**Kick-off: corded robotic pool cleaner**

We make pumps and filters for private pools on our own lines. Our dealers, and the brands we supply, now want a cleaner from us too. It crawls over the floor, climbs the walls to the waterline, draws in water and filters it on board. Plan for 10,000 a year.

**Use**
- Pools up to 25 m long and 3 m deep, with chlorinated or salt water of 10 to 35 °C, in full sun.
- At least 13 m/min on the floor at the end of the cable, and turning on the spot.
- At least 16 m³/h of water, with grains of 0.1 mm held back. It must hold 1.5 kg of wet dirt and be emptied without tools.
- 1,000 hours of cleaning. Parts that wear in the water must be replaceable without opening anything sealed.

**It must work with**
- Our poolside supply: 24 V DC, 235 W at most. The supply does the stopping.
- Our 30 m floating cable: 13 mm jacket, two 2.5 mm² power cores and one command core.

**Handling**
- At most 500 x 530 x 310 mm (travel, width, height) without the cable, to fit the dealers' carton.
- At most 14 kg dry, without the cable.
- One person lifts it out full of water, which loads it with 220 N. Most of the water must be gone within 20 s.

**Safety**
- IP68 at 3 m, which is 0.3 bar.
- A 12 mm test finger must not reach the parts that move the water.
- The cable's anchorage must stand a 100 N pull and a 0.35 N m twist.

**Cost**
- Factory cost of at most €230, without supply and cable.

Processes and suppliers are open, ours included.

---

**What the wall, the cable and the lift ask**

Three cases set the design. On a wall, the cleaner must be pressed on while its weight pulls it down, so it has to be almost weightless in water. At the end of 30 m of cable it must work on less than 24 V. Out of the water, 220 N hangs on its handle.

**Pressing on and rolling**

One upright pump draws water through the base and throws it out of the top, so the jet that filters also presses the cleaner on. A separate thruster would add a fourth sealed shaft. At 18 m³/h through the grille's 2,400 mm², the water leaves at 2.1 m/s and pushes with 0.005 m³/s x 1,000 x 2.1 = 10 N. Suction under the base should add about 5 N.

Closed-cell foam takes away most of the weight that is left under water. It sits under the shell, on the chassis' shoulders and inside the rollers. The four roller floats alone displace 0.96 litres, close to the wall, where their lift pries least. I estimate 3 N left in water.

The cleaner rolls on four PVA sponge sleeves of 104 mm, two at each end.

**Two motors for four rollers**

Each side has one gear motor, so the cleaner steers like a tank. A motor for each roller would add two more sealed shafts and, at the same size, 2 x 1.28 kg: 12.5 + 2.6 = 15.1 kg, over the limit. A gear train would have to bridge 348 mm between the axles, in sand. A T5 belt does it with one pinion and two pulleys.

- **Speed:** 67 rpm x 32/42 teeth = 51 rpm, or 16.7 m/min at 24 V.
- **Force:** 2.4 N m x 42/32 = 3.15 N m, or 60 N a side at the floor. Turning on the spot should ask about 15 N.
- **Belt:** the motor's 3 N m peak on a 25.5 mm pitch radius pulls 118 N. Two idlers press the belt inward, so it wraps the pinion by about 200 degrees.

Each idler sits on an eccentric sleeve with six notches, which sets the tension with the belt on. The pinion's outer end runs in the side cover, so the gearhead's shaft isn't left to carry the belt alone. Pulleys, pinions and idlers are acetal and run wet. The rollers turn on fixed 10 mm rods of 316 stainless.

**One dry box, three shafts**

Three separate motor housings would need three lids and three cable entries. One box needs one of each. The motors lie in a row across the cleaner: 100 + 63 + 100 mm and two gaps of 6.5 make 276 mm between the drive faces.

The box is PBT with 30% glass, 3.5 mm thick. Ribs every 56 mm hold its long walls against 0.3 bar: 0.5 x 0.03 x (56/3.5)² = 4 MPa, or 14 MPa if the ribs gave no help over the full 106 mm of height. The plastic breaks at about 130. A 3 mm cord, squeezed 22%, seals the lid under twelve screws.

Each motor is screwed to an aluminium mount on the dry side. The mount's threaded nose passes the wall, holds two lip seals and carries heat into the water. A gear motor at its rating loses 24 x 1.6 - 2.4 x 7.0 = 22 W. One mount fits all three motors.

The pump runs all the time, so its motor is brushless. The drives work at half their rated current, so I chose cheaper brushed motors. That their brushes last 1,000 hours isn't shown yet; the motors' maker must confirm it, or the drives go brushless too. To hold the cost they have no encoders; the controller steers by time, current and tilt.

**A filter wrapped round the motors**

The 70 micron polyester bag has two lobes, one on each side of the motor box, and holds about 5 litres. The same volume laid flat under the box would be 69 mm high instead of 26. That would raise the handle from 276 to 320 mm, past the limit.

Water enters through two staggered slots of 24 x 120 mm at 0.9 m/s. Acetal flaps lift with the flow and sink shut when the pump stops. The bag's sponge hem is squeezed between base plate and chassis.

**Getting 220 N to the chassis**

The handle pulls 172 mm ahead of the middle, and the shell stands on four bosses 66 mm before and behind it. The front pair takes 220 x 238/132 = 397 N, or about 200 N each, so those two have gussets and a ring rib under the crown. Four rubber-flapped windows, 1,090 mm² in all, let the water out.

**Cable and current**

The cable has 0.43 ohm. At work the cleaner takes 5.5 A, which leaves 21.6 V and about 15 m/min. The pump is limited to 5.5 A and each drive to 2.0 A, so the total stays at 9.5 A, under the supply's 9.8.

In the handle, a clamp and a washer behind a rubber grommet take the pull, and a fork on the clamp's ear takes the twist. The cable ends in an elbow plug on a sealed inlet, so it comes off without opening the box. Inside, slack leads let the lid down far enough to reach the board's plugs. There are no hoses.

**How the pieces are made**

At 10,000 a year, moulds pay for the housings and wheels. Shell, covers and handle are ASA for the sun; chassis, base plate and the black grille are ABS. Moulding asks for 0.6 to 1 degree of draft on most walls and 3.5 where cavity and core shut on each other. Draft would tilt the gear motors' mounts, so their lands in the box are milled.

The mounts, 30,000 a year, are forged, turned, drilled and hard anodised. Roller cores are sawn from PVC pressure pipe and bored only where the caps sit. Motors, belts, seals, connectors and screws are bought.

**Order of assembly and service**

The motor unit is closed and leak-tested first, then hung in the chassis. Shoulder floats, rollers, pulleys and rods follow. Then come drain flaps, pinions, sleeves, belts and idlers, and each side is closed by a cover with four screws. Crown float, shell with handle, cable plug, impeller and grille go on from above. The base plate with the bag comes last.

The user empties the bag by two quarter-turn latches. To change a belt, the shell and a side cover come off, because the belt's top lies behind the shell's edge; the motor box stays shut. The shaft seals do need the box opened, until the outer ones are changed as the check below asks. Even then the motor unit has to come out of the chassis, still shut, because the drives' seals are wider than the pinions' holes in its walls.

**Check against the brief**

- **Size:** met, 452 x 476 x 276 mm.
- **Mass:** met on paper at 12.5 kg; to be weighed.
- **Speed:** met by calculation, 15 m/min at the cable's end. Turning on the spot is to be tested.
- **Flow:** to be tested. The impeller sweeps 27 m³/h, of which I expect 18.
- **Filtering:** the cloth meets 0.1 mm; the hem's seal is to be tested.
- **Dirt and emptying:** met, 5 litres for 1.5 kg, and no tools.
- **Climbing:** to be tested, with an estimated need of 0.45 friction. Missed with a bag full of sand: the cleaner then stays on the floor. Foam to carry that sand would float the empty cleaner, so a question to you: may wall cleaning end at a smaller load of sand, which the climbing test must show?
- **Supply and cable:** 9.5 A at the nominal limits, against 9.8. The limits' tolerances still have to be added up, and the pump's limit lowered if they pass 0.3 A. Grommet and plug fit the 13 mm jacket.
- **Test finger:** met, with the base plate on or off. The widest pin that passes the vanes is 11.4 mm, and the blades start 31 mm below the grille's top. The plate comes off without tools, and a finger would then fit the 20 mm gap above the motor box and reach the impeller. Twenty fins, moulded under the chassis' roof, bar that gap: the ways between them narrow to 8.5 mm, and only 2 mm is left under them. They leave the water about 3,500 mm², against the grille's 2,400, and the flow is to be tested with them in place.
- **IP68, cable anchorage, 220 N lift:** to be tested.
- **Draining in 20 s:** to be tested; I estimate 15 s. Held level, the lowest 22 mm stays in, and 25 mm inside the upstand for the bag's hem.
- **1,000 hours, salt water, sun and 35 °C:** to be tested. I expect the motors under 25 K above the pool. Strong chlorine attacks acetal: before release, the wheels, bushes, flaps and latches must survive a long soak at the highest dose, or be moulded in another plastic.
- **Wear parts:** met for belts, wheels, sponges and bag; missed for the shaft seals. The outer one on each shaft must be made to draw out of its nose from the wet side, while the inner one keeps the box shut; how to grip it without scoring the shaft has to be worked out. The model that follows doesn't have this change, and it can't be released without it.
- **Cost:** not costed, so €230 isn't shown; it takes a priced parts list before moulds are ordered. Two drive motors, no encoders, one mount for three motors and moulded housings serve it.

I accept four more trade-offs. The sponges leave 30 mm unbrushed in the middle and 77 mm at each side. The covers clear the floor by only 9 mm. The drive motors are stronger, and so heavier, than steady work needs. Without encoders, position is only estimated.

design.py (build123d, millimetres) builds the pieces and their assembly, and ends with product, the parts list, where each made piece names the folder of its shop programs. Its other words: bodies: what moves as one, the first standing still; joins: how the copies of a body hold; joints: a tree, each at 0 in the pose drawn; stops: copies that meet at the end of a range; couples: gears, screws, belts and cables; rolls: how it runs on the floor; cables: drawn only; order: each copy with the way it comes from, and how far; show: about six seconds of the product at work; along: threaded on before the wire is fixed; limbs: a latch, tab or flap that bends as part of its piece; yearly: how many are made in a year; spec: the ratings, loads, sizes and flows of such a product; drives: what moves each axis; tools: tool points with their payload. Part 1 of 3:

FILE: design.py
"""ICH 120 robotic pool cleaner. x is travel (handle at +x), y runs along the rollers, z is up."""

import math
from functools import cache

from build123d import *


DRAFT = 1  # on moulded walls
FINE = 0.6  # on ribs, bosses and bores
SHUT = 3.5  # where a mould's cavity shuts on its core
PILOT = 3.4  # for a 4.2 thread-forming screw
PILOT_SMALL = 2.3  # for a 2.9 one
CLEAR = 4.6
CLEAR_WIDE = 5.2  # for screws that lie far apart in two mouldings
CLEAR_SMALL = 3.2
ROOT_R = 0.7  # at the roots of ribs and bosses
BOSS = 9

# Rollers
AXLE_X = 174
AXLE_Z = 52
SPONGE_D = 2 * AXLE_Z
SPONGE_Y = (15, 161)
ROD_D = 10
ROD_HALF = 221
ROD_CHAMFER = 1
CORE_D = 63  # stock pipe
CORE_WALL = 4.7  # EN ISO 1452, whose bore runs from 52.2 to 53.9
CORE_SEAT = (54.5, 13)  # bored for the caps
CORE_LEAD = 1.3  # clears the radius at the cap's spigot
CAP_FLANGE = 3
CAP_WALL = 2.5
CAP_HUB = 18
HEX = 15.6  # drives the roller
JOURNAL = 18.6  # at its root
JOURNAL_R = 1  # at its root, and the chamfer of its bore
BUSH_WAIST = 5
PLAY = 0.4  # of the bearings that run in water

# Belt drive, T5 teeth (ISO 17396), which ask 15 teeth and idlers of 30 where the belt is bent both ways
PITCH = 5
BELT_Y = (184.6, 206.6)
BELT_LAND = 0.4  # inside the pitch line
BELT_BACK = 0.6
BELT_TOOTH = 1.2
BELT_RIB = 3
PULLEY_TEETH = 42
PINION_TEETH = 32
TOOTH_RIM = 4.4  # from the pitch line to the inside of a wheel's rim
PULLEY_Y = 176
PULLEY_D = 79
FLANGE_D = 71
TEETH_Y = (184, 207.2)
FLANGE_Y = 212
FLANGE_SCREWS = 18.5  # radius
PULLEY_R = 1.5  # where rim, ring and hub stand on the disc
PINION_Z = 124
PINION_Y = 160.5
PINION_HUB = 17
IDLER_D = 35.5
IDLER_FLANGE = (47, 206.8, 209.2)  # diameter, and y of its faces
IDLER_FLARE = 0.4  # leads the belt in at the flange's edge
SLEEVE_D = 16.5
SLEEVE_Y = 179.7
THROW = 1.3  # of the sleeves that set the belt's tension
THROW_ANGLE = 30  # the slackest setting, which fits the belt with each wheel in the middle of its play
INDEX = (12.5, 3.6)  # radius and diameter of the pin that keeps the setting
POST_D = 10
IDLER_Y = (182.6, 207.6)
INNER_POST = (35.5, 61.5, 210)  # x and z of the cover's screws, y of the post's tip; the idlers' sleeves sit on these two
OUTER_POST = (120, 45, 198)
POSTS = [(s * x, z, y) for x, z, y in (INNER_POST, OUTER_POST) for s in (1, -1)]
THRUST_Y = 180.6  # the chassis' faces that pulleys and pinions run against

# Shell: plans of the flanks as z, rear, front, half width, and how square they are at rear and front
SHELL_WALL = 3.4
SHELL_PLANS = [
    (80, 197, 203, 225, 8.6, 10),
    (92, 195, 201, 222.5, 7.8, 9.2),
    (105, 193, 200, 220, 6.5, 6.4),
    (123, 188, 197, 217.5, 5.2, 4.4),
    (145, 178, 188, 214, 4.8, 4.2),
    (168, 156, 177, 208, 5.0, 4.0),
    (184, 135, 170, 203, 5.4, 3.9),
    (195, 109, 164, 198, 5.2, 3.8),
    (215, 96, 148, 189, 4.1, 3.4),
    (245, 77, 124, 172, 3.2, 3.1),
    (275, 56, 96, 151, 2.9, 2.9),
]
# The crown: x, height in the middle, and how far it falls to y = 180
SHELL_CROWN = [(-150, 218, 24), (-105, 243, 26), (-60, 260, 29), (0, 269, 34), (60, 261, 37), (120, 232, 37), (165, 181, 28), (215, 100, 4)]
CREASE_R = 6
GATE_LAND_X = 193.6  # a narrow flat on the front rim for the gate
ARCH = [(-116, 97), (-103, 111), (-84, 129), (-60, 141), (-35, 147), (-9, 148), (26, 143), (57, 133), (88, 118), (110, 104), (123, 96)]
SKIRT = (157, 90)  # x, z of the shell's lowest corners
# The rims over the rollers: bearing from the x axis, and z
FRONT_RIM = [(0, 126), (15, 125.7), (30, 125), (40, 123.6), (44, 120.7), (48, 112.6), (50, 106), (52, 98.6), (54, 93.8), (57, 90)]
REAR_RIM = [(0, 121), (15, 120.7), (30, 120), (40, 118.7), (44, 115.6), (48, 107), (50, 101.3), (52, 95.3), (54, 90.4), (57, 86)]
WELL_D = 90
WELL_Z = 245
DISH = [(49, 259.5), (80, 262.5), (110, 268)]  # r, z
RECESS = (15, 120, 114, 46)  # x, y, length, width
RECESS_Z = 218
RECESS_BLEND = 1.5
INLET_AT = (0, 120)
SHELL_SCREWS = [(x, y) for x in (-66, 66) for y in (-72, 72)]
SHELL_BOSS_Z = 265  # the bosses taper down from above the crown
BRACE_RIB = 2.2
BRACE_RING = (15, 236)  # radius, and z of its edge
BRACE_TIP = (4, 225)  # r, z at which the gussets end in the boss, above the tower's ring

# Handle: drawn in its own plane, u along the legs and y across
HANDLE_AT = (129, 0, 204)
HANDLE_LEAN = 46
HANDLE_HALF = 19
HANDLE_WALL = 2.6
FOOT_U = -3
FOOT_WALL = 3.4
HANDLE_CENTRE_U = -60
HANDLE_OUTER = (146, 157)  # half axes of its outer and inner edge
HANDLE_INNER = (116, 119)
HANDLE_FULL = 3.5
HANDLE_SCREWS = [(u, s * y) for u, y in ((22, 129), (64, 82)) for s in (1, -1)] + [(71, 0)]
FOOT_Y = 136
FOOT_NUT = (28, 16, 5)  # a channel nut that lies across the seam
GROMMET_AT = (74.6, 104)  # u, y
GROMMET_TURN = 26
GROMMET_SEAT = (12.3, -0.8)  # radius and level of the flat under its flange
CABLE_D = 13
CLAMP_AT = -18.5  # along the grommet's axis

# Side covers
COVER_Y = 213.5
COVER_FACE = 238
COVER_WALL = 3
COVER_BOW = 1200
COVER_CROWN = 190
COVER_CREST_Z = 60
COVER_CREASE_Z = 34
COVER_EDGE_R = 2
COVER_WELL = 9.2  # for a screw's head
COVER_SOCKET = POST_D + 0.5  # caps a post
COVER_SLACK = 0.8  # the far sockets are slots: two mouldings differ by so much over their distance
COVER_RIB = (1.9, 211)  # thickness, and y of its edge, which clears the idlers' flanges
COVER_RIB_R = 0.6  # at its root
COVER_FINS = 25  # across the fins that an idler's hub runs against
BROW_LAND = 0.8  # in place of a feather edge at the arch's rim
# x, then top and bottom at the rim, and top and bottom on the plane of the face
COVER_ROWS = [(0, 119, 9, 87, 12), (45, 117, 9, 85, 12), (85, 108, 10.5, 81, 13.5), (120, 95.5, 17.5, 78, 22), (146, 89, 22, 76, 28), (AXLE_X, 84.5, 19.5, 75, 29)]
BROW_Y = 226
BROW = [(-98, 90), (-86, 100), (-72, 112), (-53, 121), (-33, 125), (-5, 125), (22, 121), (45, 114), (66, 105), (82, 97), (94, 90)]

# Outlet
OUTLET_Z = 264
OUTLET_D = 67
OUTLET_WALL = 2.5
OUTLET_FLANGE_Z = WELL_Z
OUTLET_SCREW_Y = 39
VANES = 12
VANE_Z = 249

# Chassis
CHASSIS_WALL = 3.8
CHASSIS_CORNER = 2  # radius where walls meet
CHASSIS_X = 117
CHASSIS_Y = 180
CHASSIS_Z = (14, 160, 209.5)  # rim, shoulder, roof
CHASSIS_ROOF = (82, 154)
CHASSIS_R = (10, 14)  # at the rim and at the roof
RIM_LEAD = (1.5, 3)  # leads the bag's hem in
TOWER_Z = 222  # the shell's bosses stand on four hollow towers
TOWER_RING = 9.5  # bore of the rings round those bosses, with room for what two mouldings differ by
GUARD = (20, 40, 10, 2.5)  # fins round the way to the impeller: their number, the radius of their middles, length and thickness
GUARD_GAP = 2  # between the fins and the motor box
EAR_Y = (164.5, 175)
EAR_TOP = 108
EAR_KNEE = (176, 105, 10)  # x, z and radius of the corner that shows between the rollers
NOSE_R = 17
CHEEK_Y = (5.5, 9.3)
DRAIN_AT = (92, 41.5)  # above the bag's hem, and between the belt's runs
DRAIN_WINDOW = (25, 11)
DRAIN_SCREWS = (8, -11.5)  # to each side of the window, and under it
DRAIN_Y = 183.5
DRAIN_T = 1
DRAIN_FLAP = (32, -16.5, 8)  # width, and its edges from the window's middle
DRAIN_FLAP_R = 4
DRAIN_COLLAR = 7.5
DRAIN_STUD = (5, 0.85)  # the screws stop on these, with the flap squeezed by 15%
FLOAT_SECTION = [(115.8, 110), (160, 110), (159, 140), (139, 163), (119, 184), (101.5, 184), (101.5, 180.3), (114.8, 160)]
FLOAT_HALF = 140
CROWN_FLOAT = (104, 192, 223)  # front, foot, top
CROWN_PADS = [(x, y) for x in (-72, 72) for y in (-35, 35)]  # by which its lift bears on the shell
PAD_SQUEEZE = 0.5
ROLLER_FLOAT = (54, 16, 115)  # outside, bore, length
FLOAT_SCREWS = [(109.5, y) for y in (-80, 80)]

# Motor unit
BOX_WALL = 3.5
BOX_CORNER = 1.8  # radius where walls meet
BOX_X = 43.5
BOX_Y = 147.5
BOX_R = 10
BOX_Z = (80, 186)
BOX_FLANGE = (57, 155, 4)
BOX_SCREWS = [(x, y) for x in (-51, 51) for y in (-145, -87, -29, 29, 87, 145)]
BOX_HANGERS = [(x, y) for x in (-28, 28) for y in (-80, 80)]
LID_Z = 56
CORD = 3
MOTOR_Y = 138  # the gearbox's face
GEAR_MOTOR = (60, 32, 68)  # frame size, gearbox, motor
SHAFT_OFFSET = 10
GEAR_MOTOR_SCREWS = [(x, z - SHAFT_OFFSET) for x in (-24.75, 24.75) for z in (-24.75, 24.75)]  # on a circle of 70
DRIVE_SHAFT = (10, 35.5)
PUMP_MOTOR = (63, 90)
PUMP_SHAFT = (8, 55)
PUMP_SCREWS = [(25, 0), (0, 25), (-25, 0), (0, -25)]  # on a circle of 50
SPIGOT = (18, 4)  # on each motor's face
MOUNT_X = 31  # the plate of a motor's mount, from the shaft's axis
MOUNT_Y = (-40.5, 31)
MOUNT_T = 5
MOUNT_R = 6
MOUNT_DRAFT = 3
MOUNT_HOLE = (4.5, 9.2)  # and its countersink, for ISO 10642 M4
MOUNT_NOSE = (32, 1.5, 23)  # M32 x 1.5, and its end above the motor's face
MOUNT_RELIEF = (29.8, 12.1, 14.4)  # diameter, from, to
MOUNT_CHAMFER = 1  # at the nose's end, on the radius
RING_LEAD = (18, 1.7)  # angle and length of the cones that lead the O-ring onto its land and into its seat (ISO 3601-2)
SEAL_SEATS = ((22, 4.5), (24, 14.5))  # bore and floor of the inner and the outer lip seal; grease fills the room between them
SEAL_W = 7
SEAL_LEAD = (0.3, 0.6)
PORT = (42, 11.5)  # the box's boss round a nose, and its top above the motor's face
PORT_RING = (2, 35, 4)  # cord, bore and depth of the O-ring's seat, which squeezes it by a quarter
MOUNT_NUT = (41, 6)
MOUNT_WASHER = 2.5  # shuts the O-ring's seat, and bridges the thread's relief
ROOF_UNDER = BOX_Z[1] - BOX_WALL
PUMP_FACE_Z = ROOF_UNDER - MOUNT_T
LAND_X = 20
LAND_WIDTH = 5
LAND_Y = MOTOR_Y + MOUNT_T
LAND_Z = (84, 156)
DRIVE_FLATS = (3.75, 3.75)  # from the shaft's axis, toward +x and -x
PUMP_FLATS = (3, 4)
TURRET = (42, 212)  # lifts the inlet to the shell's recess: diameter, top
INLET_SHANK = (20, 13)  # M20 x 1.5
INLET_BARREL = (22, 18)  # M22 x 1.5, and its end above the turret
INLET_D = 27
INLET_BORE = (16, 11)
INLET_CUPS = 19  # under the turret's top
ELBOW_Z = 236  # where the plug starts to bend
ELBOW_R = 27
ELBOW_TURN = 112
IMPELLER_Z = 212
IMPELLER_D = 60.5
IMPELLER_HUB = (15.5, 23.5)
IMPELLER_WASHER = (4.3, 9, 0.8)  # leaves the hub's rim free for the gate
BLADES = 3
BLADE_SWEEP = 100
BLADE_PITCH = 58
BOARD = (72, 150, 1.6)
BOARD_R = 3
BOARD_Z = 68
BOARD_SCREWS = [(x, y) for x in (-30, 30) for y in (-69, 69)] + [(0, 0)]
SOCKETS = {"supply": (28.5, 24), "right": (28, -24), "left": (-28, 24), "pump": (-28, -24)}
POLES = {"supply": 3, "right": 2, "left": 2, "pump": 2}
SOCKET_PITCH = 3.96

# Base plate and filter
BASE_WALL = 3
BAG_X = 107
BAG_Y = 170
BAG_Z = (26.5, 52, 155)  # hem, saddle, top
SADDLE_X = 61
BAG_R = 10.5
CLOTH = 0.5
SEAM = 10  # by which the bag's ends lap over its long panel
UPSTAND_Z = 39
BAND_D = 8
BAND_SQUEEZED = 5.8
BAND_Z = BAG_Z[0] + BAND_D / 2
BAND_TAPE = (1, 8)  # by which it is sewn on
HEM_SEATS = ((-100, -70, -40, 40, 70, 100), range(-160, 161, 40))  # x and y of the plate's ribs under the band
HEM_RIBS = ((20, 60), (30, 95, 150))  # x on the chassis' side walls, y on its end walls
INTAKE = (82, -75, 24, 120)  # x, y, width, length
INTAKE_Z = 40
FLAP_X = 63.5
FLAP_T = 2
FLAP_OPEN = 70
KEEPER_X = 56.5
KEEPER_Z = 43.3
HOOP_WIRE = 4
HOOP_X = (SADDLE_X + CLOTH + BAG_R, BAG_X - BAG_R)
HOOP_Y = 157
HOOP_R = 16
HOOP_FOOT_Z = 14.5
LATCH_Y = 160
LATCH_Z = (19, 22.5)
LATCH_POST = 8
LATCH_POCKET = (24, 143)  # half width, and y of its back
LATCH_HALF = 8
LATCH_RAMP = 0.8
LATCH_STOP = 5

MIN_Z = (Align.CENTER, Align.CENTER, Align.MIN)
MAX_Z = (Align.CENTER, Align.CENTER, Align.MAX)


def tan(degrees):
    return math.tan(math.radians(degrees))


def polar(r, degrees):
    return r * math.cos(math.radians(degrees)), r * math.sin(math.radians(degrees))


def up(z, x=0, y=0):
    return Plane((x, y, z))


def down(z, x=0, y=0):
    return Plane((x, y, z), x_dir=(1, 0, 0), z_dir=(0, 0, -1))


def across(y, way, x=0, z=0):
    """A plane square to the rollers that looks toward way (1 or -1) along y."""
    return Plane((x, y, z), x_dir=(1, 0, 0), z_dir=(0, way, 0))


def peg(d, length, at, draft=FINE):
    """A round boss or core pin, d across at its root on the plane at."""
    return Solid.make_cone(d / 2, d / 2 - length * tan(draft), length, at) if draft else Solid.make_cylinder(d / 2, length, at)


def polygon(points):
    return Face(Wire.make_polygon([(*p, 0) for p in points]))


def oblong(length, width, r=0):
    face = Face.make_rect(length, width)
    return face.fillet_2d(r, face.vertices()) if r else face


def drafted(face, length, at, draft=FINE):
    """A face of the XY plane, stood on the plane at and drawn up with draft."""
    solid = Solid.extrude(face, (0, 0, length))
    return at * (solid.draft([f for f in solid.faces() if abs(f.normal_at().Z) < 0.1], Plane.XY, draft) if draft else solid)


def turned(points, at=Plane.XY):
    """The profile (r, z) turned about the normal of the plane at."""
    return at * Solid.revolve(Face(Wire.make_polygon([(r, 0, z) for r, z in points])), 360, Axis.Z)


def waisted(d, z0, waist, z1):
    """A bore from two core pins that meet at its waist."""
    return turned([(0, z0), *[(d / 2 + abs(z - waist) * tan(FINE), z) for z in (z0, waist, z1)], (0, z1)])


def level(part, z):
    """The edges of a part that lie at height z."""
    return part.edges().filter_by(lambda e: all(abs((e @ t).Z - z) < 0.001 for t in (0, 0.5, 1)))


def inside_corners(builder):
    """The edges at which two faces of the builder's part meet in a hollow of more than 30 degrees."""
    sides = {}
    for face in builder.faces():
        for edge in face.edges():
            sides.setdefault(edge, []).append((face, edge))
    corners = []
    for edge, faces in sides.items():
        if len(faces) == 2:
            (a, run), (b, _), point = *faces, edge @ 0.5
            if a.normal_at(point).cross(b.normal_at(point)).dot(run % 0.5) < -0.5:
                corners.append(edge)
    return corners


def rounded(solid, r, end=-1):
    """A solid with the edge of its top (-1) or its bottom (0) rounded."""
    return solid.fillet(r, solid.faces().sort_by(Axis.Z)[end].edges())


def twice(solids):
    """Each solid, and a copy half a turn round z."""
    return [t for s in solids for t in (s, s.rotate(Axis.Z, 180))]


def between(rows, at):
    """The row at that value of the first column, on curves that never overshoot the given rows."""
    k = max(i for i, row in enumerate(rows[:-1]) if i == 0 or row[0] <= at)
    h = rows[k + 1][0] - rows[k][0]
    t = (at - rows[k][0]) / h

    def slope(i, column):
        p, q = [(rows[j + 1][column] - rows[j][column]) / (rows[j + 1][0] - rows[j][0]) for j in (max(i - 1, 0), min(i, len(rows) - 2))]
        return 2 * p * q / (p + q) if p * q > 0 else 0

    return [(1 + 2 * t) * (1 - t) ** 2 * rows[k][c] + t * (1 - t) ** 2 * h * slope(k, c) + t * t * (3 - 2 * t) * rows[k + 1][c] + t * t * (t - 1) * h * slope(k + 1, c) for c in range(1, len(rows[0]))]


def inset(points, by):
    """A chain of points moved to its right."""
    near = [(points[max(k - 1, 0)], points[min(k + 1, len(points) - 1)]) for k in range(len(points))]
    return [(x + by * (b[1] - a[1]) / math.dist(a, b), z - by * (b[0] - a[0]) / math.dist(a, b)) for (x, z), (a, b) in zip(points, near)]


# ---------------------------------------------------------------- shell

HANDLE_PLANE = Plane(Pos(HANDLE_AT) * Rot(0, -HANDLE_LEAN, 0))


def flank_point(z, angle):
    """A point of the flank, from the plans a little above and below it, which rounds the valley."""
    rear, front, half, n_rear, n_front = [sum(c) / 3 for c in zip(*(between(SHELL_PLANS, z + dz) for dz in (-3, 0, 3)))]
    c, s = polar(1, angle)
    reach, n = (front, n_front) if c > 0 else (rear, n_rear)
    r = (abs(c) ** n + abs(s) ** n) ** (-1 / n)
    return Vector(reach * r * c, half * r * s, z)


def flank_plan(z, wall):
    points = []
    for angle in range(180, 540, 6):
        along = flank_point(z, angle + 0.5) - flank_point(z, angle - 0.5)
        normal = along.cross(flank_point(z + 1, angle) - flank_point(z - 1, angle)).normalized()
        points.append(flank_point(z, angle) - Vector(normal.X, normal.Y, 0) * (wall / (1 - normal.Z**2)))
    return Wire([Edge.make_spline(points, periodic=True, parameters=list(range(len(points) + 1)))])


def crown_section(x, z, fall, rise, wall):
    edge = z - fall * (240 / 180) ** 2 - wall * math.hypot(1, rise, 2 * fall * 240 / 180**2)
    top = z - wall * math.hypot(1, rise)
    a, b = Vector(x, -240, edge), Vector(x, 240, edge)
    return Wire([Edge.make_bezier(a, (x, 0, 2 * top - edge), b), *Wire.make_polygon([b, (x, 240, 0), (x, -240, 0), a], close=False).edges()])


@cache
def shell_body(wall=0):
    """The shell's outside as one solid, or with wall the room under it: the flanks, closed by the crown."""
    flanks = Solid.make_loft([flank_plan(z, wall) for z in range(82 - bool(wall), 275, 6)])
    rows = [(-215, 170, 24), *SHELL_CROWN]
    near = [(rows[max(k - 1, 0)], rows[min(k + 1, len(rows) - 1)]) for k in range(len(rows))]
    crown = Solid.make_loft([crown_section(*row, (b[1] - a[1]) / (b[0] - a[0]), wall) for row, (a, b) in zip(rows, near)])
    body = (flanks & crown).solid()
    return rounded(body, CREASE_R - wall)


def rim_section(rim, x):
    """An opening over a roller, where it passes the plane at x. It fans out from the middle, so its face is square to the wall."""
    both = [(-a, z) for a, z in rim[:0:-1]] + rim
    points = [Vector(x, abs(x) * tan(a), z) for a, z in both]
    feet = [Vector(x, points[k].Y, 60) for k in (-1, 0)]
    return Wire([Edge.make_spline(points, parameters=[a for a, _ in both]), *Wire.make_polygon([points[-1], *feet, points[0]], close=False).edges()])


@cache
def shell_rim():
    """All that lies under the shell's edge: the arches over the side covers and the openings over the rollers."""
    x, z = SKIRT
    arch = inset(ARCH, -0.8)
    with BuildPart() as under:
        with BuildSketch(Plane.XZ):
            with BuildLine():
                Spline(arch)
                Polyline(arch[-1], (x, z + 1), (260, z + 1), (260, 40), (-260, 40), (-260, z), (-x, z), arch[0])
            make_face()
        extrude(amount=270, both=True)
        for way, rim in ((1, FRONT_RIM), (-1, REAR_RIM)):
            add(Solid.make_loft([rim_section(rim, way * reach) for reach in (110, 250)], ruled=True))
    return under.part


def well(wall=0):
    """The dish and the well that the outlet stands in; with wall, their back."""
    r, (r0, z0) = WELL_D / 2 + wall, DISH[0]
    dish = [(a, b - wall) for a, b in DISH]
    radius, below = (wall / 2, 1.5 * wall - 0.2) if wall else (4, 4)
    if wall:
        dish[0] = (r + 0.4 + radius, z0 - wall + 0.1)
    with BuildPart() as cut:
        with BuildSketch(Plane.XZ):
            with BuildLine():
                Polyline((0, 280), (0, WELL_Z - (not wall)), (r, WELL_Z - (not wall)), (r + 0.4, z0 - below))
                RadiusArc((r + 0.4, z0 - below), dish[0], radius)
                ThreePointArc(*dish)
                Polyline(dish[-1], (dish[-1][0], 280), (0, 280))
            make_face()
        revolve(axis=Axis.Z)
    return cut.part


def cable_recess(wall=0):
    """The pocket for the cable, with its ramp toward the handle; with wall, its back."""
    x, y, length, width = RECESS
    pocket = drafted(oblong(length + 2 * wall + 2, width + 2 * wall + 2, 18 + wall), 270 - RECESS_Z + wall, down(270, x, y), 2)
    ramp = drafted(polygon([(x + 5, RECESS_Z - 6), (x + 75, RECESS_Z - 6), (x + 75, RECESS_Z + 26)]), 80, across(y + 40, -1, 0, -1.1 * wall), 0)
    with BuildPart() as recess:
        add(pocket - ramp)
        floor = [edge for face in recess.faces() if face.normal_at().Z < -0.5 for edge in face.edges()]
        fillet([edge for edge in floor if floor.count(edge) == 1], SHELL_WALL / 2 + wall)
    return recess.part


def foot_seat(side, wall=0):
    """The shallow seat of a handle's foot, upright at its back; with wall, the pad under it."""
    outer, inner = [half * (1 - ((FOOT_U - HANDLE_CENTRE_U) / reach) ** HANDLE_FULL) ** (1 / HANDLE_FULL) for reach, half in (HANDLE_OUTER, HANDLE_INNER)]
    u, w, y0, y1 = FOOT_U - wall, HANDLE_HALF + 0.4 + wall, inner - 0.5 - wall, outer + 0.5 + wall
    back = 25 * tan(93 - HANDLE_LEAN)
    rings = []
    for du, more, inward, outward in ((0, 0, 0, 0), (25, back, 7, 1)):
        ring = Wire.make_polygon([(u + du, side * y, z) for y, z in ((y0 - inward, -w), (y1 + outward, -w), (y1 + outward, w + more), (y0 - inward, w + more))])
        rings.append(Face(ring).fillet_2d(7 + wall, Face(ring).vertices()).outer_wire())
    return HANDLE_PLANE * Solid.make_loft(rings, ruled=True)


@cache
def shell_hollows():
    """What the mould's cavity sinks into the shell from above."""
    bolts = [HANDLE_PLANE.from_local_coords((FOOT_U - SHELL_WALL / 2, s * FOOT_Y, 0)) for s in (1, -1)]
    slots = [drafted(oblong(8.3, 7.9, 3.6), 16, down(p.Z + 8, p.X, p.Y), SHUT) for p in bolts]
    return [well(), cable_recess(), peg(INLET_D + 3, 6, down(RECESS_Z + 1, *INLET_AT), 1), foot_seat(1), foot_seat(-1), *slots]


def boss_brace(x, y):
    """Four gussets that end in a ring rib spread the lifted robot's weight from a front boss over the crown"""
    (r, edge), (inner, tip), root = BRACE_RING, BRACE_TIP, down(SHELL_BOSS_Z, x, y)
    with BuildPart() as brace:
        add([drafted(Rot(0, 0, a) * oblong(2 * r + BRACE_RIB, BRACE_RIB), SHELL_BOSS_Z - TOWER_Z, root) for a in (45, 135)])
        add(turned([(inner, SHELL_BOSS_Z), (inner, tip), (r, edge + 1), (r, SHELL_BOSS_Z)], up(0, x, y)), mode=Mode.INTERSECT)
        add(peg(2 * r + BRACE_RIB, SHELL_BOSS_Z - edge, root) - peg(2 * r - BRACE_RIB, SHELL_BOSS_Z - edge, root, -FINE))
    return brace.part


@cache
def shell_backing():
    """What stands under the shell: the backs of its well and of the handle's seats, and four bosses that reach the chassis"""
    bosses = [peg(BOSS + 0.4, SHELL_BOSS_Z - TOWER_Z, down(SHELL_BOSS_Z, x, y)) - peg(PILOT + 0.2, 50, up(TOWER_Z, x, y)) for x, y in SHELL_SCREWS]
    braces = [boss_brace(x, y) for x, y in SHELL_SCREWS if x > 0]
    return [well(SHELL_WALL), foot_seat(1, SHELL_WALL), foot_seat(-1, SHELL_WALL), *bosses, *braces]


@cache
def shell_room():
    with BuildPart() as room:
        add(shell_body(SHELL_WALL))
        add(cable_recess(SHELL_WALL), mode=Mode.SUBTRACT)
        fillet(room.faces().sort_by_distance((0, 0, 300))[0].inner_wires()[0].edges(), SHELL_WALL / 2)
        add(shell_backing(), mode=Mode.SUBTRACT)
    return room.part


@cache
def shell_outside():
    with BuildPart() as outside:
        add(shell_body())
        add(shell_hollows(), mode=Mode.SUBTRACT)
        crown = outside.faces().sort_by_distance((0, DISH[-1][0] - 20, 300))[0]
        fillet(crown.inner_wires().sort_by_distance((*RECESS[:2], 250))[0].edges(), RECESS_BLEND)
        split(bisect_by=Plane((GATE_LAND_X, 0, FRONT_RIM[0][1]), z_dir=(-1, 0, -tan(DRAFT))))
    return outside.part


def make_shell():
    with BuildPart() as shell:
        add(shell_outside())
        add(shell_room(), mode=Mode.SUBTRACT)
        add(shell_rim(), mode=Mode.SUBTRACT)
    return shell.part


# ---------------------------------------------------------------- handle


def handle_edge(axes, angle):
    c, s = polar(1, angle)
    r = (abs(c) ** HANDLE_FULL + abs(s) ** HANDLE_FULL) ** (-1 / HANDLE_FULL)
    return HANDLE_CENTRE_U + axes[0] * r * c, axes[1] * r * s


def handle_section(outer, inner, side, wall):
    """Half a rounded square between two points of the seam."""
    a, b = Vector(*outer), Vector(*inner)
    middle, way, half = (a + b) / 2, (a - b).normalized(), (a - b).length / 2 - wall
    high, floor = HANDLE_HALF - wall, -bool(wall)
    shape = [(1, 0), (0.975, 0.3), (0.93, 0.6), (0.86, 0.84), (0.7, 0.965), (0.38, 0.997), (0, 1)]
    points = [middle + way * (half * s) + Vector(0, 0, side * (floor + (high - floor) * t)) for s, t in shape + [(-s, t) for s, t in shape[-2::-1]]]
    return Wire([Edge.make_spline(points, parameters=list(range(len(points)))), Edge.make_line(points[-1], points[0])])


@cache
def handle_body(side, wall=0):
    """The upper (1) or lower (-1) half of the handle, or with wall the room in it."""
    body = Solid.make_loft([handle_section(handle_edge(HANDLE_OUTER, 72.5 * k / 12), handle_edge(HANDLE_INNER, 67.5 * k / 12), side, wall) for k in range(-12, 13)])
    foot = Plane((FOOT_U + FOOT_WALL * wall / HANDLE_WALL, 0, 0), z_dir=(1, 0, -side * tan(FINE)))
    return body.split(foot, Keep.TOP)


def grommet_plane():
    return Plane((*GROMMET_AT, 0), x_dir=(0, 0, 1), z_dir=(*polar(1, GROMMET_TURN), 0))


@cache
def handle_room(side):
    """The room in a half, less its bosses and the ribs that trap the cable's clamp and a nut in each foot"""
    toward = down if side > 0 else up
    with BuildPart() as room:
        add(handle_body(side, HANDLE_WALL))
        for u, y in HANDLE_SCREWS:
            root = toward(side * HANDLE_HALF, u, y)
            if side > 0:
                add(peg(7.4, HANDLE_HALF, root) - peg(PILOT_SMALL + 0.2, HANDLE_HALF, up(0, u, y)), mode=Mode.SUBTRACT)
            else:
                add(peg(10.8, HANDLE_HALF, root), mode=Mode.SUBTRACT)
        length, width, thick = FOOT_NUT
        for y in (FOOT_Y, -FOOT_Y):  # a pocket for the nut, rooted in both foot and roof: two sides, a back and a floor
            root = Plane((FOOT_U + FOOT_WALL, y, side * HANDLE_HALF), x_dir=(1, 0, 0), z_dir=(0, 0, -side))
            for s in (1, -1):
                add(drafted(Pos(thick / 2 + 0.3, s * (width / 2 + 1.2)) * oblong(thick + 3.6, 2.2), HANDLE_HALF - 0.2, root), mode=Mode.SUBTRACT)
                add(drafted(Pos(thick + 1.3, s * (width / 2 - 1.2)) * oblong(2.2, 6), HANDLE_HALF - 0.2, root), mode=Mode.SUBTRACT)
            add(drafted(Pos(thick / 2 - 0.5) * oblong(thick + 1, 1.8), HANDLE_HALF - length / 2 - 0.2, root), mode=Mode.SUBTRACT)
        u, y, _ = grommet_plane().from_local_coords((0, 0, CLAMP_AT))
        root = toward(side * HANDLE_HALF, u, y).rotated((0, 0, GROMMET_TURN))
        add(drafted(Pos(-1.1) * oblong(1.8, 25), HANDLE_HALF - 0.2, root), mode=Mode.SUBTRACT)
        if side > 0:  # a fork on the clamp's ear, so that the cable can't twist in the handle
            add([drafted(Pos(2.5, fin) * oblong(7, 1.8), 12, root) for fin in (-3.9, 3.9)], mode=Mode.SUBTRACT)
    return room.part


@cache
def handle_notches():
    """Half-round ways in the seam, for the foot bolts, the grommet and the cable."""
    r, seat = GROMMET_SEAT
    bolts = [turned([(0, -5), (3.3, -2), (3.3, 6), (0, 6)], Plane((FOOT_U, y, 0), z_dir=(1, 0, 0))) for y in (FOOT_Y, -FOOT_Y)]
    return [*bolts, turned([(0, 18), (r, 6), (r, seat), (9.5, seat), (9.5, -12), (CABLE_D / 2 + 0.1, -12), (CABLE_D / 2 + 0.1, -22), (CABLE_D / 2 + 1.5, -23), (CABLE_D / 2 + 1.5, -44), (0, -52)], grommet_plane())]


def handle_counterbores():
    return [peg(6.6, HANDLE_HALF - 2, up(-HANDLE_HALF - 1, u, y)) + peg(CLEAR_SMALL, 4, up(-4, u, y), 0) for u, y in HANDLE_SCREWS]


def handle_half(side):
    r, seat = GROMMET_SEAT
    with BuildPart() as half:
        add(handle_body(side))
        add(peg(2 * r, 1, grommet_plane().offset(seat - 1), 0).split(Plane.XY, Keep.TOP if side > 0 else Keep.BOTTOM))
        add(handle_room(side), mode=Mode.SUBTRACT)
        add(handle_notches(), mode=Mode.SUBTRACT)
        if side < 0:
            add(handle_counterbores(), mode=Mode.SUBTRACT)
    return half.part


def make_handle_top():
    return handle_half(1)


def make_handle_bottom():
    return handle_half(-1)


def make_grommet():
    """A rubber spool that the handle's halves close on; the cable's pull comes onto it through a clamp and a washer."""
    bore, seat = CABLE_D / 2, GROMMET_SEAT[1]
    with BuildPart() as grommet:
        with BuildSketch(Plane.XZ) as profile:
            Polygon((bore, 2.6), (12, 2.6), (12, seat), (9.5, seat), (9.5, -4), (11, -4), (11, -9), (bore, -9), align=None)
            fillet(profile.vertices().group_by(Axis.Y)[-1], 1.5)
        revolve(axis=Axis.Z)
    return grommet.part


# ---------------------------------------------------------------- side covers, drawn as the right one (at -y)


def cover_outline(t, wall):
    """The bar's outline at the rim (t = 0) or on the plane of the face (t = 1)."""
    y = -COVER_Y - t * (COVER_FACE - COVER_Y)
    thick = lambda a, b: wall * math.hypot(1, (a - b) / (COVER_FACE - COVER_Y))
    rows = [(x, a + t * (c - a) - thick(a, c), b + t * (d - b) + thick(b, d)) for x, a, b, c, d in COVER_ROWS]
    rows = [(-x, a, b) for x, a, b in rows[:0:-1]] + rows
    top, bottom = [Vector(x, y, a) for x, a, _ in rows], [Vector(x, y, b) for x, _, b in rows[::-1]]
    tip, middle, places = AXLE_X + (rows[0][1] - rows[0][2]) / 2, (rows[0][1] + rows[0][2]) / 2, [r[0] for r in rows]
    return Wire([
        Edge.make_spline(top, parameters=places),
        Edge.make_three_point_arc(top[-1], (tip, y, middle), bottom[0]),
        Edge.make_spline(bottom, parameters=places),
        Edge.make_three_point_arc(bottom[-1], (-tip, y, middle), top[0]),
    ])


def brow_outline(t, wall, land=0):
    """The arch's outline at the rim (t = 0) or on its face (t = 1); land moves it outward."""
    y = -COVER_Y - t * (BROW_Y - COVER_Y) - land
    line = inset([(a + t * (c - a), b + t * (d - b)) for (a, b), (c, d) in zip(ARCH, BROW)], 2 * wall)
    points = [Vector(x, y, z) for x, z in line]
    feet = [Vector(points[k].X + s * 5, y, 72 + t + wall) for k, s in ((-1, 1), (0, -1))]
    return Wire([Edge.make_spline(points, parameters=list(range(len(points)))), *Wire.make_polygon([points[-1], *feet, points[0]], close=False).edges()])


@cache
def cover_body(wall=0):
    """The cover's outside as one solid, or with wall the room in it: a bar with a bowed face, and the arch above it."""
    r = COVER_CROWN - wall
    reach = lambda z: COVER_BOW - COVER_CROWN + math.sqrt(r * r - (z - COVER_CREST_Z) ** 2)
    past = -0.02 * bool(wall)
    with BuildPart() as face:
        with BuildSketch(Plane.YZ):
            with BuildLine():
                centre = COVER_BOW - COVER_FACE
                ThreePointArc(*[(centre - reach(z), z) for z in (COVER_CREASE_Z, COVER_CREST_Z, 130)])
                Polyline((centre - reach(130), 130), (-150, 130), (-150, 0), (centre - reach(COVER_CREASE_Z) + 12, 0), (centre - reach(COVER_CREASE_Z), COVER_CREASE_Z))
            make_face()
        revolve(axis=Axis((0, centre, 0), (0, 0, 1)), revolution_arc=24)
    with BuildPart() as body:
        add(Solid.make_loft([cover_outline(past, wall), cover_outline(1.05, wall)], ruled=True))
        add(face.part.rotate(Axis((0, centre, 0), (0, 0, 1)), -12), mode=Mode.INTERSECT)
        rim = [brow_outline(past * (COVER_FACE - COVER_Y) / (BROW_Y - COVER_Y), wall)] + ([] if wall else [brow_outline(0.005, 0, BROW_LAND)])
        brow = Solid.make_loft([*rim, brow_outline(1 - wall / (BROW_Y - COVER_Y), wall)], ruled=True)
        if wall in (0, COVER_WALL):
            fillet(body.edges().filter_by(lambda e: e.bounding_box().max.Y < -COVER_Y - 0.1), COVER_WALL / 2 if wall else COVER_EDGE_R)
            brow = brow.fillet(COVER_WALL / 2 if wall else 2 * COVER_EDGE_R, brow.faces().sort_by(Axis.Y)[0].edges().sort_by(SortBy.LENGTH)[-1:])
        add(brow)
    return body.part


def cover_slack(tip):
    """The inner posts locate the cover, and the outer ones only keep it from turning."""
    return COVER_SLACK if tip == OUTER_POST[2] else 0


@cache
def cover_bosses():
    """Screw bosses that cap the chassis' posts, and sockets for the rods' ends and the pinion's stub"""
    within, bosses = cover_body(COVER_WALL / 2), []
    for x, z, tip in POSTS:
        slack = cover_slack(tip)
        boss = peg(14.4 + slack / 2, COVER_FACE - tip + 2, across(-COVER_FACE, 1, x, z))
        if tip == INNER_POST[2]:  # two fins keep the idler on its sleeve
            boss += drafted(oblong(COVER_FINS, 2.2), COVER_FACE - tip + 2, across(-COVER_FACE, 1, x, z))
        boss = (boss & within) + (boss & Solid.make_box(500, 30, 200, Plane((-250, -COVER_Y - 1, 0))))
        socket = oblong(COVER_SOCKET + slack, COVER_SOCKET, COVER_SOCKET / 2 - 0.3) if slack else Face(Wire.make_circle(COVER_SOCKET / 2))
        bosses.append(boss - drafted(socket, 2, across(-tip + 2, -1, x, z), 3))
    bore = ROD_D + 0.3
    for x, z in ((AXLE_X, AXLE_Z), (-AXLE_X, AXLE_Z)):
        bosses.append((peg(bore + 4.4, COVER_FACE - COVER_Y, across(-COVER_FACE, 1, x, z)) & within) - [peg(d, depth, across(-COVER_Y, -1, x, z)) for d, depth in ((bore, ROD_HALF + 0.4 - COVER_Y), (bore - 3.5, 20))])
    stub = peg(PINION_HUB + 5, 18, across(-COVER_Y - 12, 1, 0, PINION_Z))
    stub = (stub & within) + (stub & Solid.make_box(60, 20, 200, Plane((-30, -COVER_Y - 0.3, 0))))
    return [*bosses, stub - [peg(d, depth, across(-COVER_Y + 6, -1, 0, PINION_Z)) for d, depth in ((PINION_HUB - 0.5 + PLAY, 6.5), (PINION_HUB - 3, 20))]]


def cover_rib(x, z, tip):
    """Leads the belt's pull from the pinion's socket to an idler's post, where it ends in a third fin for the idler's hub"""
    (thick, edge), reach = COVER_RIB, Vector(-x, 0, PINION_Z - z)
    root, length = Plane((x, -COVER_FACE, z), x_dir=reach, z_dir=(0, 1, 0)), reach.length - PINION_HUB / 2 - 1
    rib = drafted(Pos(length / 2) * oblong(length, thick), COVER_FACE - edge, root) + drafted(Pos(COVER_FINS / 4) * oblong(COVER_FINS / 2, thick), COVER_FACE - tip + 2, root)
    rib -= peg(COVER_SOCKET + 1, COVER_FACE - tip + 2, root, 0)
    return (rib & cover_body(COVER_WALL / 2)) + (rib & Solid.make_box(500, 30, 200, Plane((-250, -COVER_Y - 1, 0))))


def cover_holes():
    return [peg(COVER_WELL + cover_slack(tip) / 2, COVER_FACE - tip - 2, across(-COVER_FACE - 1, 1, x, z)) + peg(CLEAR_WIDE if cover_slack(tip) else CLEAR, 4, across(-tip - 4, 1, x, z), 0) for x, z, tip in POSTS]


def make_right_cover():
    with BuildPart() as cover:
        add(cover_body())
        add(cover_body(COVER_WALL), mode=Mode.SUBTRACT)
        add(cover_bosses())
        for x, z, seat in [(x, z, POST_D) for x, z, _ in POSTS] + [(AXLE_X, AXLE_Z, ROD_D), (-AXLE_X, AXLE_Z, ROD_D), (0, PINION_Z, 0)]:
            corners = [(e, math.hypot((e @ 0.5).X - x, (e @ 0.5).Z - z)) for e in inside_corners(cover)]
            fillet([e for e, r in corners if r < 14 and abs(r - seat / 2) > 1], ROOT_R)  # the seats of posts and rods stay square
        for post in POSTS[:2]:
            add(cover_rib(*post))
        fillet([e for e in inside_corners(cover) if abs((e @ 0).X) < INNER_POST[0] and INNER_POST[1] + 14 < (e @ 0.5).Z < PINION_Z - 14], COVER_RIB_R)
        add(cover_holes(), mode=Mode.SUBTRACT)
    return cover.part


def make_left_cover():
    with BuildPart() as cover:
        add(make_right_cover())
        mirror(about=Plane.XZ, mode=Mode.REPLACE)
    return cover.part


def make_outlet():
    """The impeller's duct, with a flange and a grille of radial vanes that a 12 mm finger can't pass."""
    r, w, z, foot = OUTLET_D / 2, OUTLET_WALL, OUTLET_FLANGE_Z, CHASSIS_Z[2] - CHASSIS_WALL + 0.5
    top, low = (OUTLET_Z - z) * tan(FINE), (VANE_Z - foot) * tan(FINE)
    with BuildPart() as outlet:
        with BuildSketch(Plane.XZ) as profile:
            Polygon((r - w + low, foot), (r - low + 0.3, foot), (r + 0.3, z), (WELL_D / 2 - 0.6, z), (WELL_D / 2 - 0.6, z + 3), (r + top, z + 3), (r, OUTLET_Z), (r - w + top, OUTLET_Z), (r - w, VANE_Z), align=None)
            fillet(profile.vertices().sort_by_distance((r, z, 0))[:2], w / 2)
        revolve(axis=Axis.Z)
        for k in range(VANES):
            add(drafted(oblong(r - 5, 1.7), OUTLET_Z - VANE_Z, Plane((*polar(r / 2 + 1.2, 15 + 360 * k / VANES), VANE_Z), x_dir=(*polar(1, 15 + 360 * k / VANES), 0), z_dir=(0, 0, 1))))
        add(peg(10, OUTLET_Z - VANE_Z, up(VANE_Z)))
        add(peg(6, OUTLET_Z - VANE_Z, down(OUTLET_Z)), mode=Mode.SUBTRACT)
        with Locations((0, OUTLET_SCREW_Y, z + 3), (0, -OUTLET_SCREW_Y, z + 3)):
            Hole(CLEAR_SMALL / 2, 3)
    return outlet.part


# ---------------------------------------------------------------- chassis


def chassis_half(z):
    """Half length and half width of the chassis' upright part at height z."""
    lean = (z - CHASSIS_Z[0]) * tan(DRAFT)
    return CHASSIS_X - lean, CHASSIS_Y - lean


def chassis_body(wall=0):
    """An upturned tub, or with wall the room in it."""
    rim, shoulder, roof = CHASSIS_Z
    low, high = CHASSIS_R
    levels = [(rim - bool(wall), *chassis_half(rim - bool(wall)), wall, low), (shoulder - 0.3 * wall, *chassis_half(shoulder - 0.3 * wall), wall, low), (roof - wall, *CHASSIS_ROOF, 0.55 * wall, high)]
    tub = Solid.make_loft([Pos(0, 0, z) * oblong(2 * (x - less), 2 * (y - less), r - wall).outer_wire() for z, x, y, less, r in levels], ruled=True)
    return rounded(tub, CHASSIS_CORNER + CHASSIS_WALL - wall)


def rim_lead():
    """The chamfer inside the chassis' rim."""
    wide, high = RIM_LEAD
    x, y = [half - CHASSIS_WALL for half in chassis_half(CHASSIS_Z[0])]
    rings = [(CHASSIS_Z[0] + t * high, (1 - t) * wide) for t in (-0.3, 1.3)]
    return Solid.make_loft([Pos(0, 0, z) * oblong(2 * (x + more), 2 * (y + more), CHASSIS_R[0] - CHASSIS_WALL + more).outer_wire() for z, more in rings], ruled=True)


def ear_face(low):
    """The side view of an arm that reaches from the chassis to a roller's axis."""
    nose = [(AXLE_X + c, AXLE_Z + s) for c, s in (polar(NOSE_R, a) for a in (16, 0, -68))]
    x, z, r = EAR_KNEE
    with BuildSketch() as ear:
        with BuildLine():
            Polyline(nose[2], (CHASSIS_X + 8, low), (CHASSIS_X - 12, low), (CHASSIS_X - 12, EAR_TOP), (x, z), nose[0])
            ThreePointArc(*nose)
        make_face()
        fillet(ear.vertices().sort_by_distance((x, z, 0))[0], r)
    return ear.face()


def ear_parting():
    """The plane of the side ears' inner faces, at -y: the mould's side slide ends there."""
    return Plane((0, -EAR_Y[0], CHASSIS_Z[0]), x_dir=(1, 0, 0), z_dir=(0, -1, -tan(FINE)))


def bearing_bore(d, length, at):
    """Its mouth's chamfer leads a wheel's hub in, and clears the radius at the hub's root."""
    return turned([(0, 0), (d / 2 + JOURNAL_R, 0), (d / 2 - JOURNAL_R * tan(FINE), JOURNAL_R), (d / 2 - length * tan(FINE), length), (0, length)], at)


def rod_slot(half):
    r, flare = (ROD_D + 0.3) / 2, 30 * tan(SHUT)
    with BuildPart() as slot:
        with BuildSketch(Plane.XZ):
            with BuildLine():
                Polyline((AXLE_X - r, AXLE_Z), (AXLE_X - r - flare, AXLE_Z - 30), (AXLE_X + r + flare, AXLE_Z - 30), (AXLE_X + r, AXLE_Z))
                ThreePointArc((AXLE_X + r, AXLE_Z), (AXLE_X, AXLE_Z + r), (AXLE_X - r, AXLE_Z))
            make_face()
        extrude(amount=half, both=True)
    return slot.part

@cache
def chassis_outside():
    """One quarter's ears, posts and windows, mirrored twice onto the tub; then the roof's bosses and holes."""
    rim, shoulder, roof = CHASSIS_Z
    side = lambda y, x=0, z=0: across(-y, -1, x, z)
    wall_y = chassis_half(rim)[1] - CHASSIS_WALL
    x, z = DRAIN_AT
    drain_screws = [(x + s * DRAIN_SCREWS[0], z + DRAIN_SCREWS[1]) for s in (1, -1)]
    with BuildPart() as ear:
        add(drafted(ear_face(rim - 0.5), EAR_Y[1] - EAR_Y[0], side(EAR_Y[0])))
        split(bisect_by=ear_parting())
        split(bisect_by=up(rim))
        pocket = Face(ear_face(rim).outer_wire().offset_2d(-3, kind=Kind.INTERSECTION))
        add(drafted(pocket, EAR_Y[1] - EAR_Y[0] - 4, side(EAR_Y[0] + 4), -FINE), mode=Mode.SUBTRACT)
    with BuildPart() as cheek:  # carries the middle of the rod
        add(drafted(ear_face(rim), 12, side(0), 0))
        add(drafted(oblong(200, CHEEK_Y[1] - CHEEK_Y[0]), EAR_TOP - rim, up(rim, AXLE_X, -sum(CHEEK_Y) / 2)), mode=Mode.INTERSECT)
        add(rod_slot(12), mode=Mode.SUBTRACT)
    adds = [peg(JOURNAL + PLAY + 7.4, THRUST_Y - EAR_Y[0] - 2, side(EAR_Y[0] + 2, AXLE_X, AXLE_Z)), drafted(oblong(DRAIN_WINDOW[0] + 5, DRAIN_WINDOW[1] + 5, 4), DRAIN_Y - wall_y, side(wall_y, x, z))]
    adds += [peg(8, DRAIN_Y - wall_y, side(wall_y, *p)) + peg(*DRAIN_STUD, side(DRAIN_Y, *p)) for p in drain_screws]
    holes = [drafted(oblong(*DRAIN_WINDOW, 2), 9, side(DRAIN_Y - 9, x, z), -1)]
    holes.append(bearing_bore(JOURNAL + PLAY, 20, across(-THRUST_Y, 1, AXLE_X, AXLE_Z)))
    holes += [peg(PILOT_SMALL + 0.1, 7.1, across(-DRAIN_Y - DRAIN_STUD[1], 1, *p)) for p in drain_screws]
    for (px, pz, tip), root, floor in ((INNER_POST, wall_y, wall_y + 2), (OUTER_POST, EAR_Y[0] + 3, EAR_Y[0])):
        adds.append(peg(POST_D + 2 * (sum(IDLER_Y) / 2 - root) * tan(FINE), tip - root, side(root, px, pz)))
        holes.append(peg(PILOT + 0.2, tip - floor, across(-tip, 1, px, pz)))
    adds.append(peg(INDEX[1], SLEEVE_Y + 2.3 - wall_y, side(wall_y, INNER_POST[0], INNER_POST[1] + INDEX[0])))
    four = lambda solids: [m for s in solids for t in (s, s.mirror(Plane.YZ)) for m in (t, t.mirror(Plane.XZ))]
    with BuildPart() as tub:
        add(chassis_body())
        add(four([ear.part, cheek.part]))
        add([peg(16.4, TOWER_Z - roof, up(roof, *p)) for p in SHELL_SCREWS])
        add([peg(PINION_HUB + 7.4, THRUST_Y - wall_y, across(s * wall_y, s, 0, PINION_Z)) for s in (1, -1)])
        fillet([e for e in inside_corners(tub) if e.length > 20 or abs(abs((e @ 0.5).Y) - EAR_Y[0] - 4) < 0.01], CHASSIS_CORNER)
        add(four(adds))
        add(four(holes), mode=Mode.SUBTRACT)
        for s in (1, -1):
            add(bearing_bore(PINION_HUB + PLAY + 0.2, 8, across(s * THRUST_Y, -s, 0, PINION_Z)), mode=Mode.SUBTRACT)
            add(drafted(oblong(32, 5, 1), 6, across(s * (wall_y - 0.5), s, 0, LATCH_Z[0] + 2.5), -FINE), mode=Mode.SUBTRACT)  # takes the latch
            add(peg(8.2, OUTLET_FLANGE_Z - roof, up(roof, 0, s * OUTLET_SCREW_Y)))
            add(peg(PILOT_SMALL + 0.2, 12, down(OUTLET_FLANGE_Z, 0, s * OUTLET_SCREW_Y)), mode=Mode.SUBTRACT)
            for fx, fy in FLOAT_SCREWS:
                add(peg(BOSS + 0.4, FLOAT_SECTION[4][1] - shoulder, up(shoulder, s * fx, fy)))
                add(peg(PILOT + 0.1, 18, down(FLOAT_SECTION[4][1], s * fx, fy)), mode=Mode.SUBTRACT)
        with BuildSketch(up(TOWER_Z)):  # rings that locate the shell's bosses
            with Locations(*SHELL_SCREWS):
                Circle(TOWER_RING / 2 + 2)
                Circle(TOWER_RING / 2, mode=Mode.SUBTRACT)
        extrude(amount=2)
        for d, z, places in ((CLEAR_WIDE, TOWER_Z, SHELL_SCREWS), (CLEAR, roof, BOX_HANGERS), (OUTLET_D + 0.8, roof, [(0, 0)]), (TURRET[0] + 0.6, roof, [INLET_AT])):
            add([peg(d, 5, down(z, *p), 1) for p in places], mode=Mode.SUBTRACT)
    return tub.part


@cache
def chassis_room():
    under = CHASSIS_Z[2] - CHASSIS_WALL
    with BuildPart() as room:
        add(chassis_body(CHASSIS_WALL))
        add([peg(10, TOWER_Z - CHASSIS_Z[2], up(under, *p)) for p in SHELL_SCREWS])
        add([peg(4.4, OUTLET_FLANGE_Z - 12 - under, up(under, 0, s * OUTLET_SCREW_Y)) for s in (1, -1)])
        add(rim_lead())
        foot, ribs = BAND_Z + BAND_D / 2 + 0.3, []  # ribs stiffen the walls, and their feet keep the bag's hem from riding up
        for s in (1, -1):
            ribs += [drafted(oblong(1.3, 8), 140, up(foot, s * x, BAG_Y + 6.1), -FINE) for x in HEM_RIBS[0]]
            ribs += [drafted(oblong(8, 1.3), 140, up(foot, BAG_X + 6.1, s * y), -FINE) for y in HEM_RIBS[1]]
        add(twice(ribs), mode=Mode.SUBTRACT)
        fins, r, length, thick = GUARD  # they keep a finger from the impeller when the base plate is off
        add([drafted(Rot(0, 0, 360 * (k + 0.5) / fins) * Pos(r) * oblong(length, thick), under - BOX_Z[1] - GUARD_GAP, down(under)) for k in range(fins)], mode=Mode.SUBTRACT)
        with BuildSketch(down(under)):  # rings that locate the motor box
            with Locations(*BOX_HANGERS):
                Circle(BOSS / 2 + 2.2)
                Circle(BOSS / 2 + 0.2, mode=Mode.SUBTRACT)
        extrude(amount=2, mode=Mode.SUBTRACT)
    return room.part


def make_chassis():
    with BuildPart() as chassis:
        add(chassis_outside())
        add(chassis_room(), mode=Mode.SUBTRACT)
    return chassis.part


def make_drain_flap():
    """Suction holds it on its window; lifted out, the robot's water bends it outward and down, between the belt's runs."""
    width, low, high = DRAIN_FLAP
    with BuildPart() as flap:
        with BuildSketch():
            with Locations((0, (low + high) / 2)):
                RectangleRounded(width, high - low, DRAIN_FLAP_R)
            with Locations(*[(s * DRAIN_SCREWS[0], DRAIN_SCREWS[1]) for s in (1, -1)]):
                Circle(DRAIN_STUD[0] / 2, mode=Mode.SUBTRACT)
        extrude(amount=DRAIN_T)
    return flap.part


def float_holes():
    return [peg(BOSS + 1, FLOAT_SECTION[4][1] - CHASSIS_Z[1] + 1, up(CHASSIS_Z[1] - 1, x, y), 1) for x, y in FLOAT_SCREWS]


def crown_float_holes():
    """Room for the outlet, the towers, the motor unit's screws and the cable's recess, which is mirrored to keep the robot level."""
    roof = CHASSIS_Z[2] - 1
    rounds = [(WELL_D + 15, [(0, 0)]), (21, SHELL_SCREWS), (11.5, BOX_HANGERS)]
    holes = [peg(d, 50, up(roof, *p), SHUT) for d, places in rounds for p in places]
    return holes + [drafted(oblong(RECESS[2] + 13, RECESS[3] + 13, 24), 50, up(roof, RECESS[0], s * RECESS[1]), SHUT) for s in (1, -1)]


def make_crown_float():
    """Closed-cell foam between chassis and shell, which rights the robot."""
    front, foot, top = CROWN_FLOAT
    with BuildPart() as block:
        add(drafted(oblong(400, 500), top - foot, up(foot, front - 200), 2))
        add(shell_body(SHELL_WALL + 1), mode=Mode.INTERSECT)
        add([peg(22, 45, up(top, *p), 2) & Pos(0, 0, PAD_SQUEEZE) * shell_body(SHELL_WALL) for p in CROWN_PADS])
        add(chassis_body(), mode=Mode.SUBTRACT)
        add(crown_float_holes(), mode=Mode.SUBTRACT)
    return block.part


def float_plan():
    foot, top = FLOAT_SECTION[0][1], FLOAT_SECTION[4][1]
    return drafted(oblong(330, 2 * FLOAT_HALF, 30), top - foot, up(foot), SHUT)


def make_float():
    """Closed-cell foam, saddled on the chassis' shoulder."""
    with BuildPart() as block:
        with BuildSketch(Plane.XZ):
            Polygon(*FLOAT_SECTION, align=None)
        extrude(amount=FLOAT_HALF, both=True)
        add(float_plan(), mode=Mode.INTERSECT)
        add(float_holes(), mode=Mode.SUBTRACT)
    return block.part


# ---------------------------------------------------------------- rollers and belts


def pitch_radius(teeth):
    return teeth * PITCH / (2 * math.pi)


def hexagon(across_flats):
    return polygon([polar(across_flats / math.sqrt(3), a) for a in range(0, 360, 60)])


def toothed(teeth):
    """A T5 pulley's outline, with a groove on +x."""
    tip = pitch_radius(teeth) - BELT_LAND - 0.05
    with BuildSketch() as outline:
        Circle(tip)
        with PolarLocations(tip, teeth):
            Polygon((0.3, 1.65), (-BELT_TOOTH - 0.3, 0.9), (-BELT_TOOTH - 0.3, -0.9), (0.3, -1.65), align=None, mode=Mode.SUBTRACT)
    return outline.face()


def make_sponge():
    with BuildPart() as sponge:
        with BuildSketch():
            Circle(SPONGE_D / 2)
            Circle(CORE_D / 2, mode=Mode.SUBTRACT)
        extrude(amount=SPONGE_Y[1] - SPONGE_Y[0])
    return sponge.part


def make_roller_tube():
    """Pressure pipe, bored to one size at each end for the caps."""
    length, (seat, depth) = SPONGE_Y[1] - SPONGE_Y[0], CORE_SEAT
    end = [(CORE_D / 2 - CORE_WALL, depth), (seat / 2, depth), (seat / 2, CORE_LEAD), (seat / 2 + CORE_LEAD, 0), (CORE_D / 2, 0)]
    with BuildPart() as tube:
        with BuildSketch(Plane.XZ):
            Polygon(*end, *[(r, length - z) for r, z in end[::-1]], align=None)
        revolve(axis=Axis.Z)
    return tube.part


def make_roller_float():
    """Closed-cell foam pushed into each roller's tube: lift that lies close to a wall doesn't pry the robot off it"""
    outside, bore, length = ROLLER_FLOAT
    with BuildPart() as sleeve:
        with BuildSketch():
            Circle(outside / 2)
            Circle(bore / 2, mode=Mode.SUBTRACT)
        extrude(amount=length)
    return sleeve.part


def make_roller_cap():
    """Cemented into each end of a tube. Its hexagon takes the pulley or the bush, and its holes let the roller flood."""
    spigot = CORE_SEAT[0] - 0.15
    with BuildPart() as cap:
        Cylinder(CORE_D / 2 + 2, CAP_FLANGE, align=MIN_Z)
        add(peg(spigot, 12, up(CAP_FLANGE)) - peg(spigot - 2 * CAP_WALL, 12, down(CAP_FLANGE + 12)))
        add(peg(HEX + 7, CAP_HUB - CAP_FLANGE, up(CAP_FLANGE)))
        fillet(level(cap, CAP_FLANGE).sort_by(SortBy.RADIUS)[:-1], CAP_WALL / 2)
        for a in range(0, 360, 60):
            add(drafted(oblong(15, 2), 10, Plane((*polar(18, a), CAP_FLANGE), x_dir=(*polar(1, a), 0), z_dir=(0, 0, 1))))
        add(drafted(hexagon(HEX + 0.1), CAP_HUB, up(0)), mode=Mode.SUBTRACT)
        with Locations(up(CAP_FLANGE)), PolarLocations(18.5, 6, 30):
            Hole(4.5, CAP_FLANGE)
    return cap.part


def make_roller_bush():
    with BuildPart() as bush:
        Cylinder(10.5, 2.5, align=MAX_Z)
        add(drafted(hexagon(HEX + 0.14), 12, up(0)))
        add(waisted(ROD_D + PLAY - 0.1, -2.5, BUSH_WAIST, 12), mode=Mode.SUBTRACT)
        chamfer(bush.edges().filter_by(GeomType.CIRCLE).sort_by(SortBy.RADIUS)[1:3], 0.6)
    return bush.part


def make_rod():
    with BuildPart() as rod:
        Cylinder(ROD_D / 2, 2 * ROD_HALF)
        chamfer(rod.edges().filter_by(GeomType.CIRCLE), ROD_CHAMFER)
    return rod.part


PULLEY_DISC = (THRUST_Y + 0.4 - PULLEY_Y, TEETH_Y[0] - PULLEY_Y)
PULLEY_TOP = TEETH_Y[1] - PULLEY_Y
FLANGE_FLOOR = PULLEY_TOP - 3.5
PULLEY_RING = pitch_radius(PULLEY_TEETH) - TOOTH_RIM
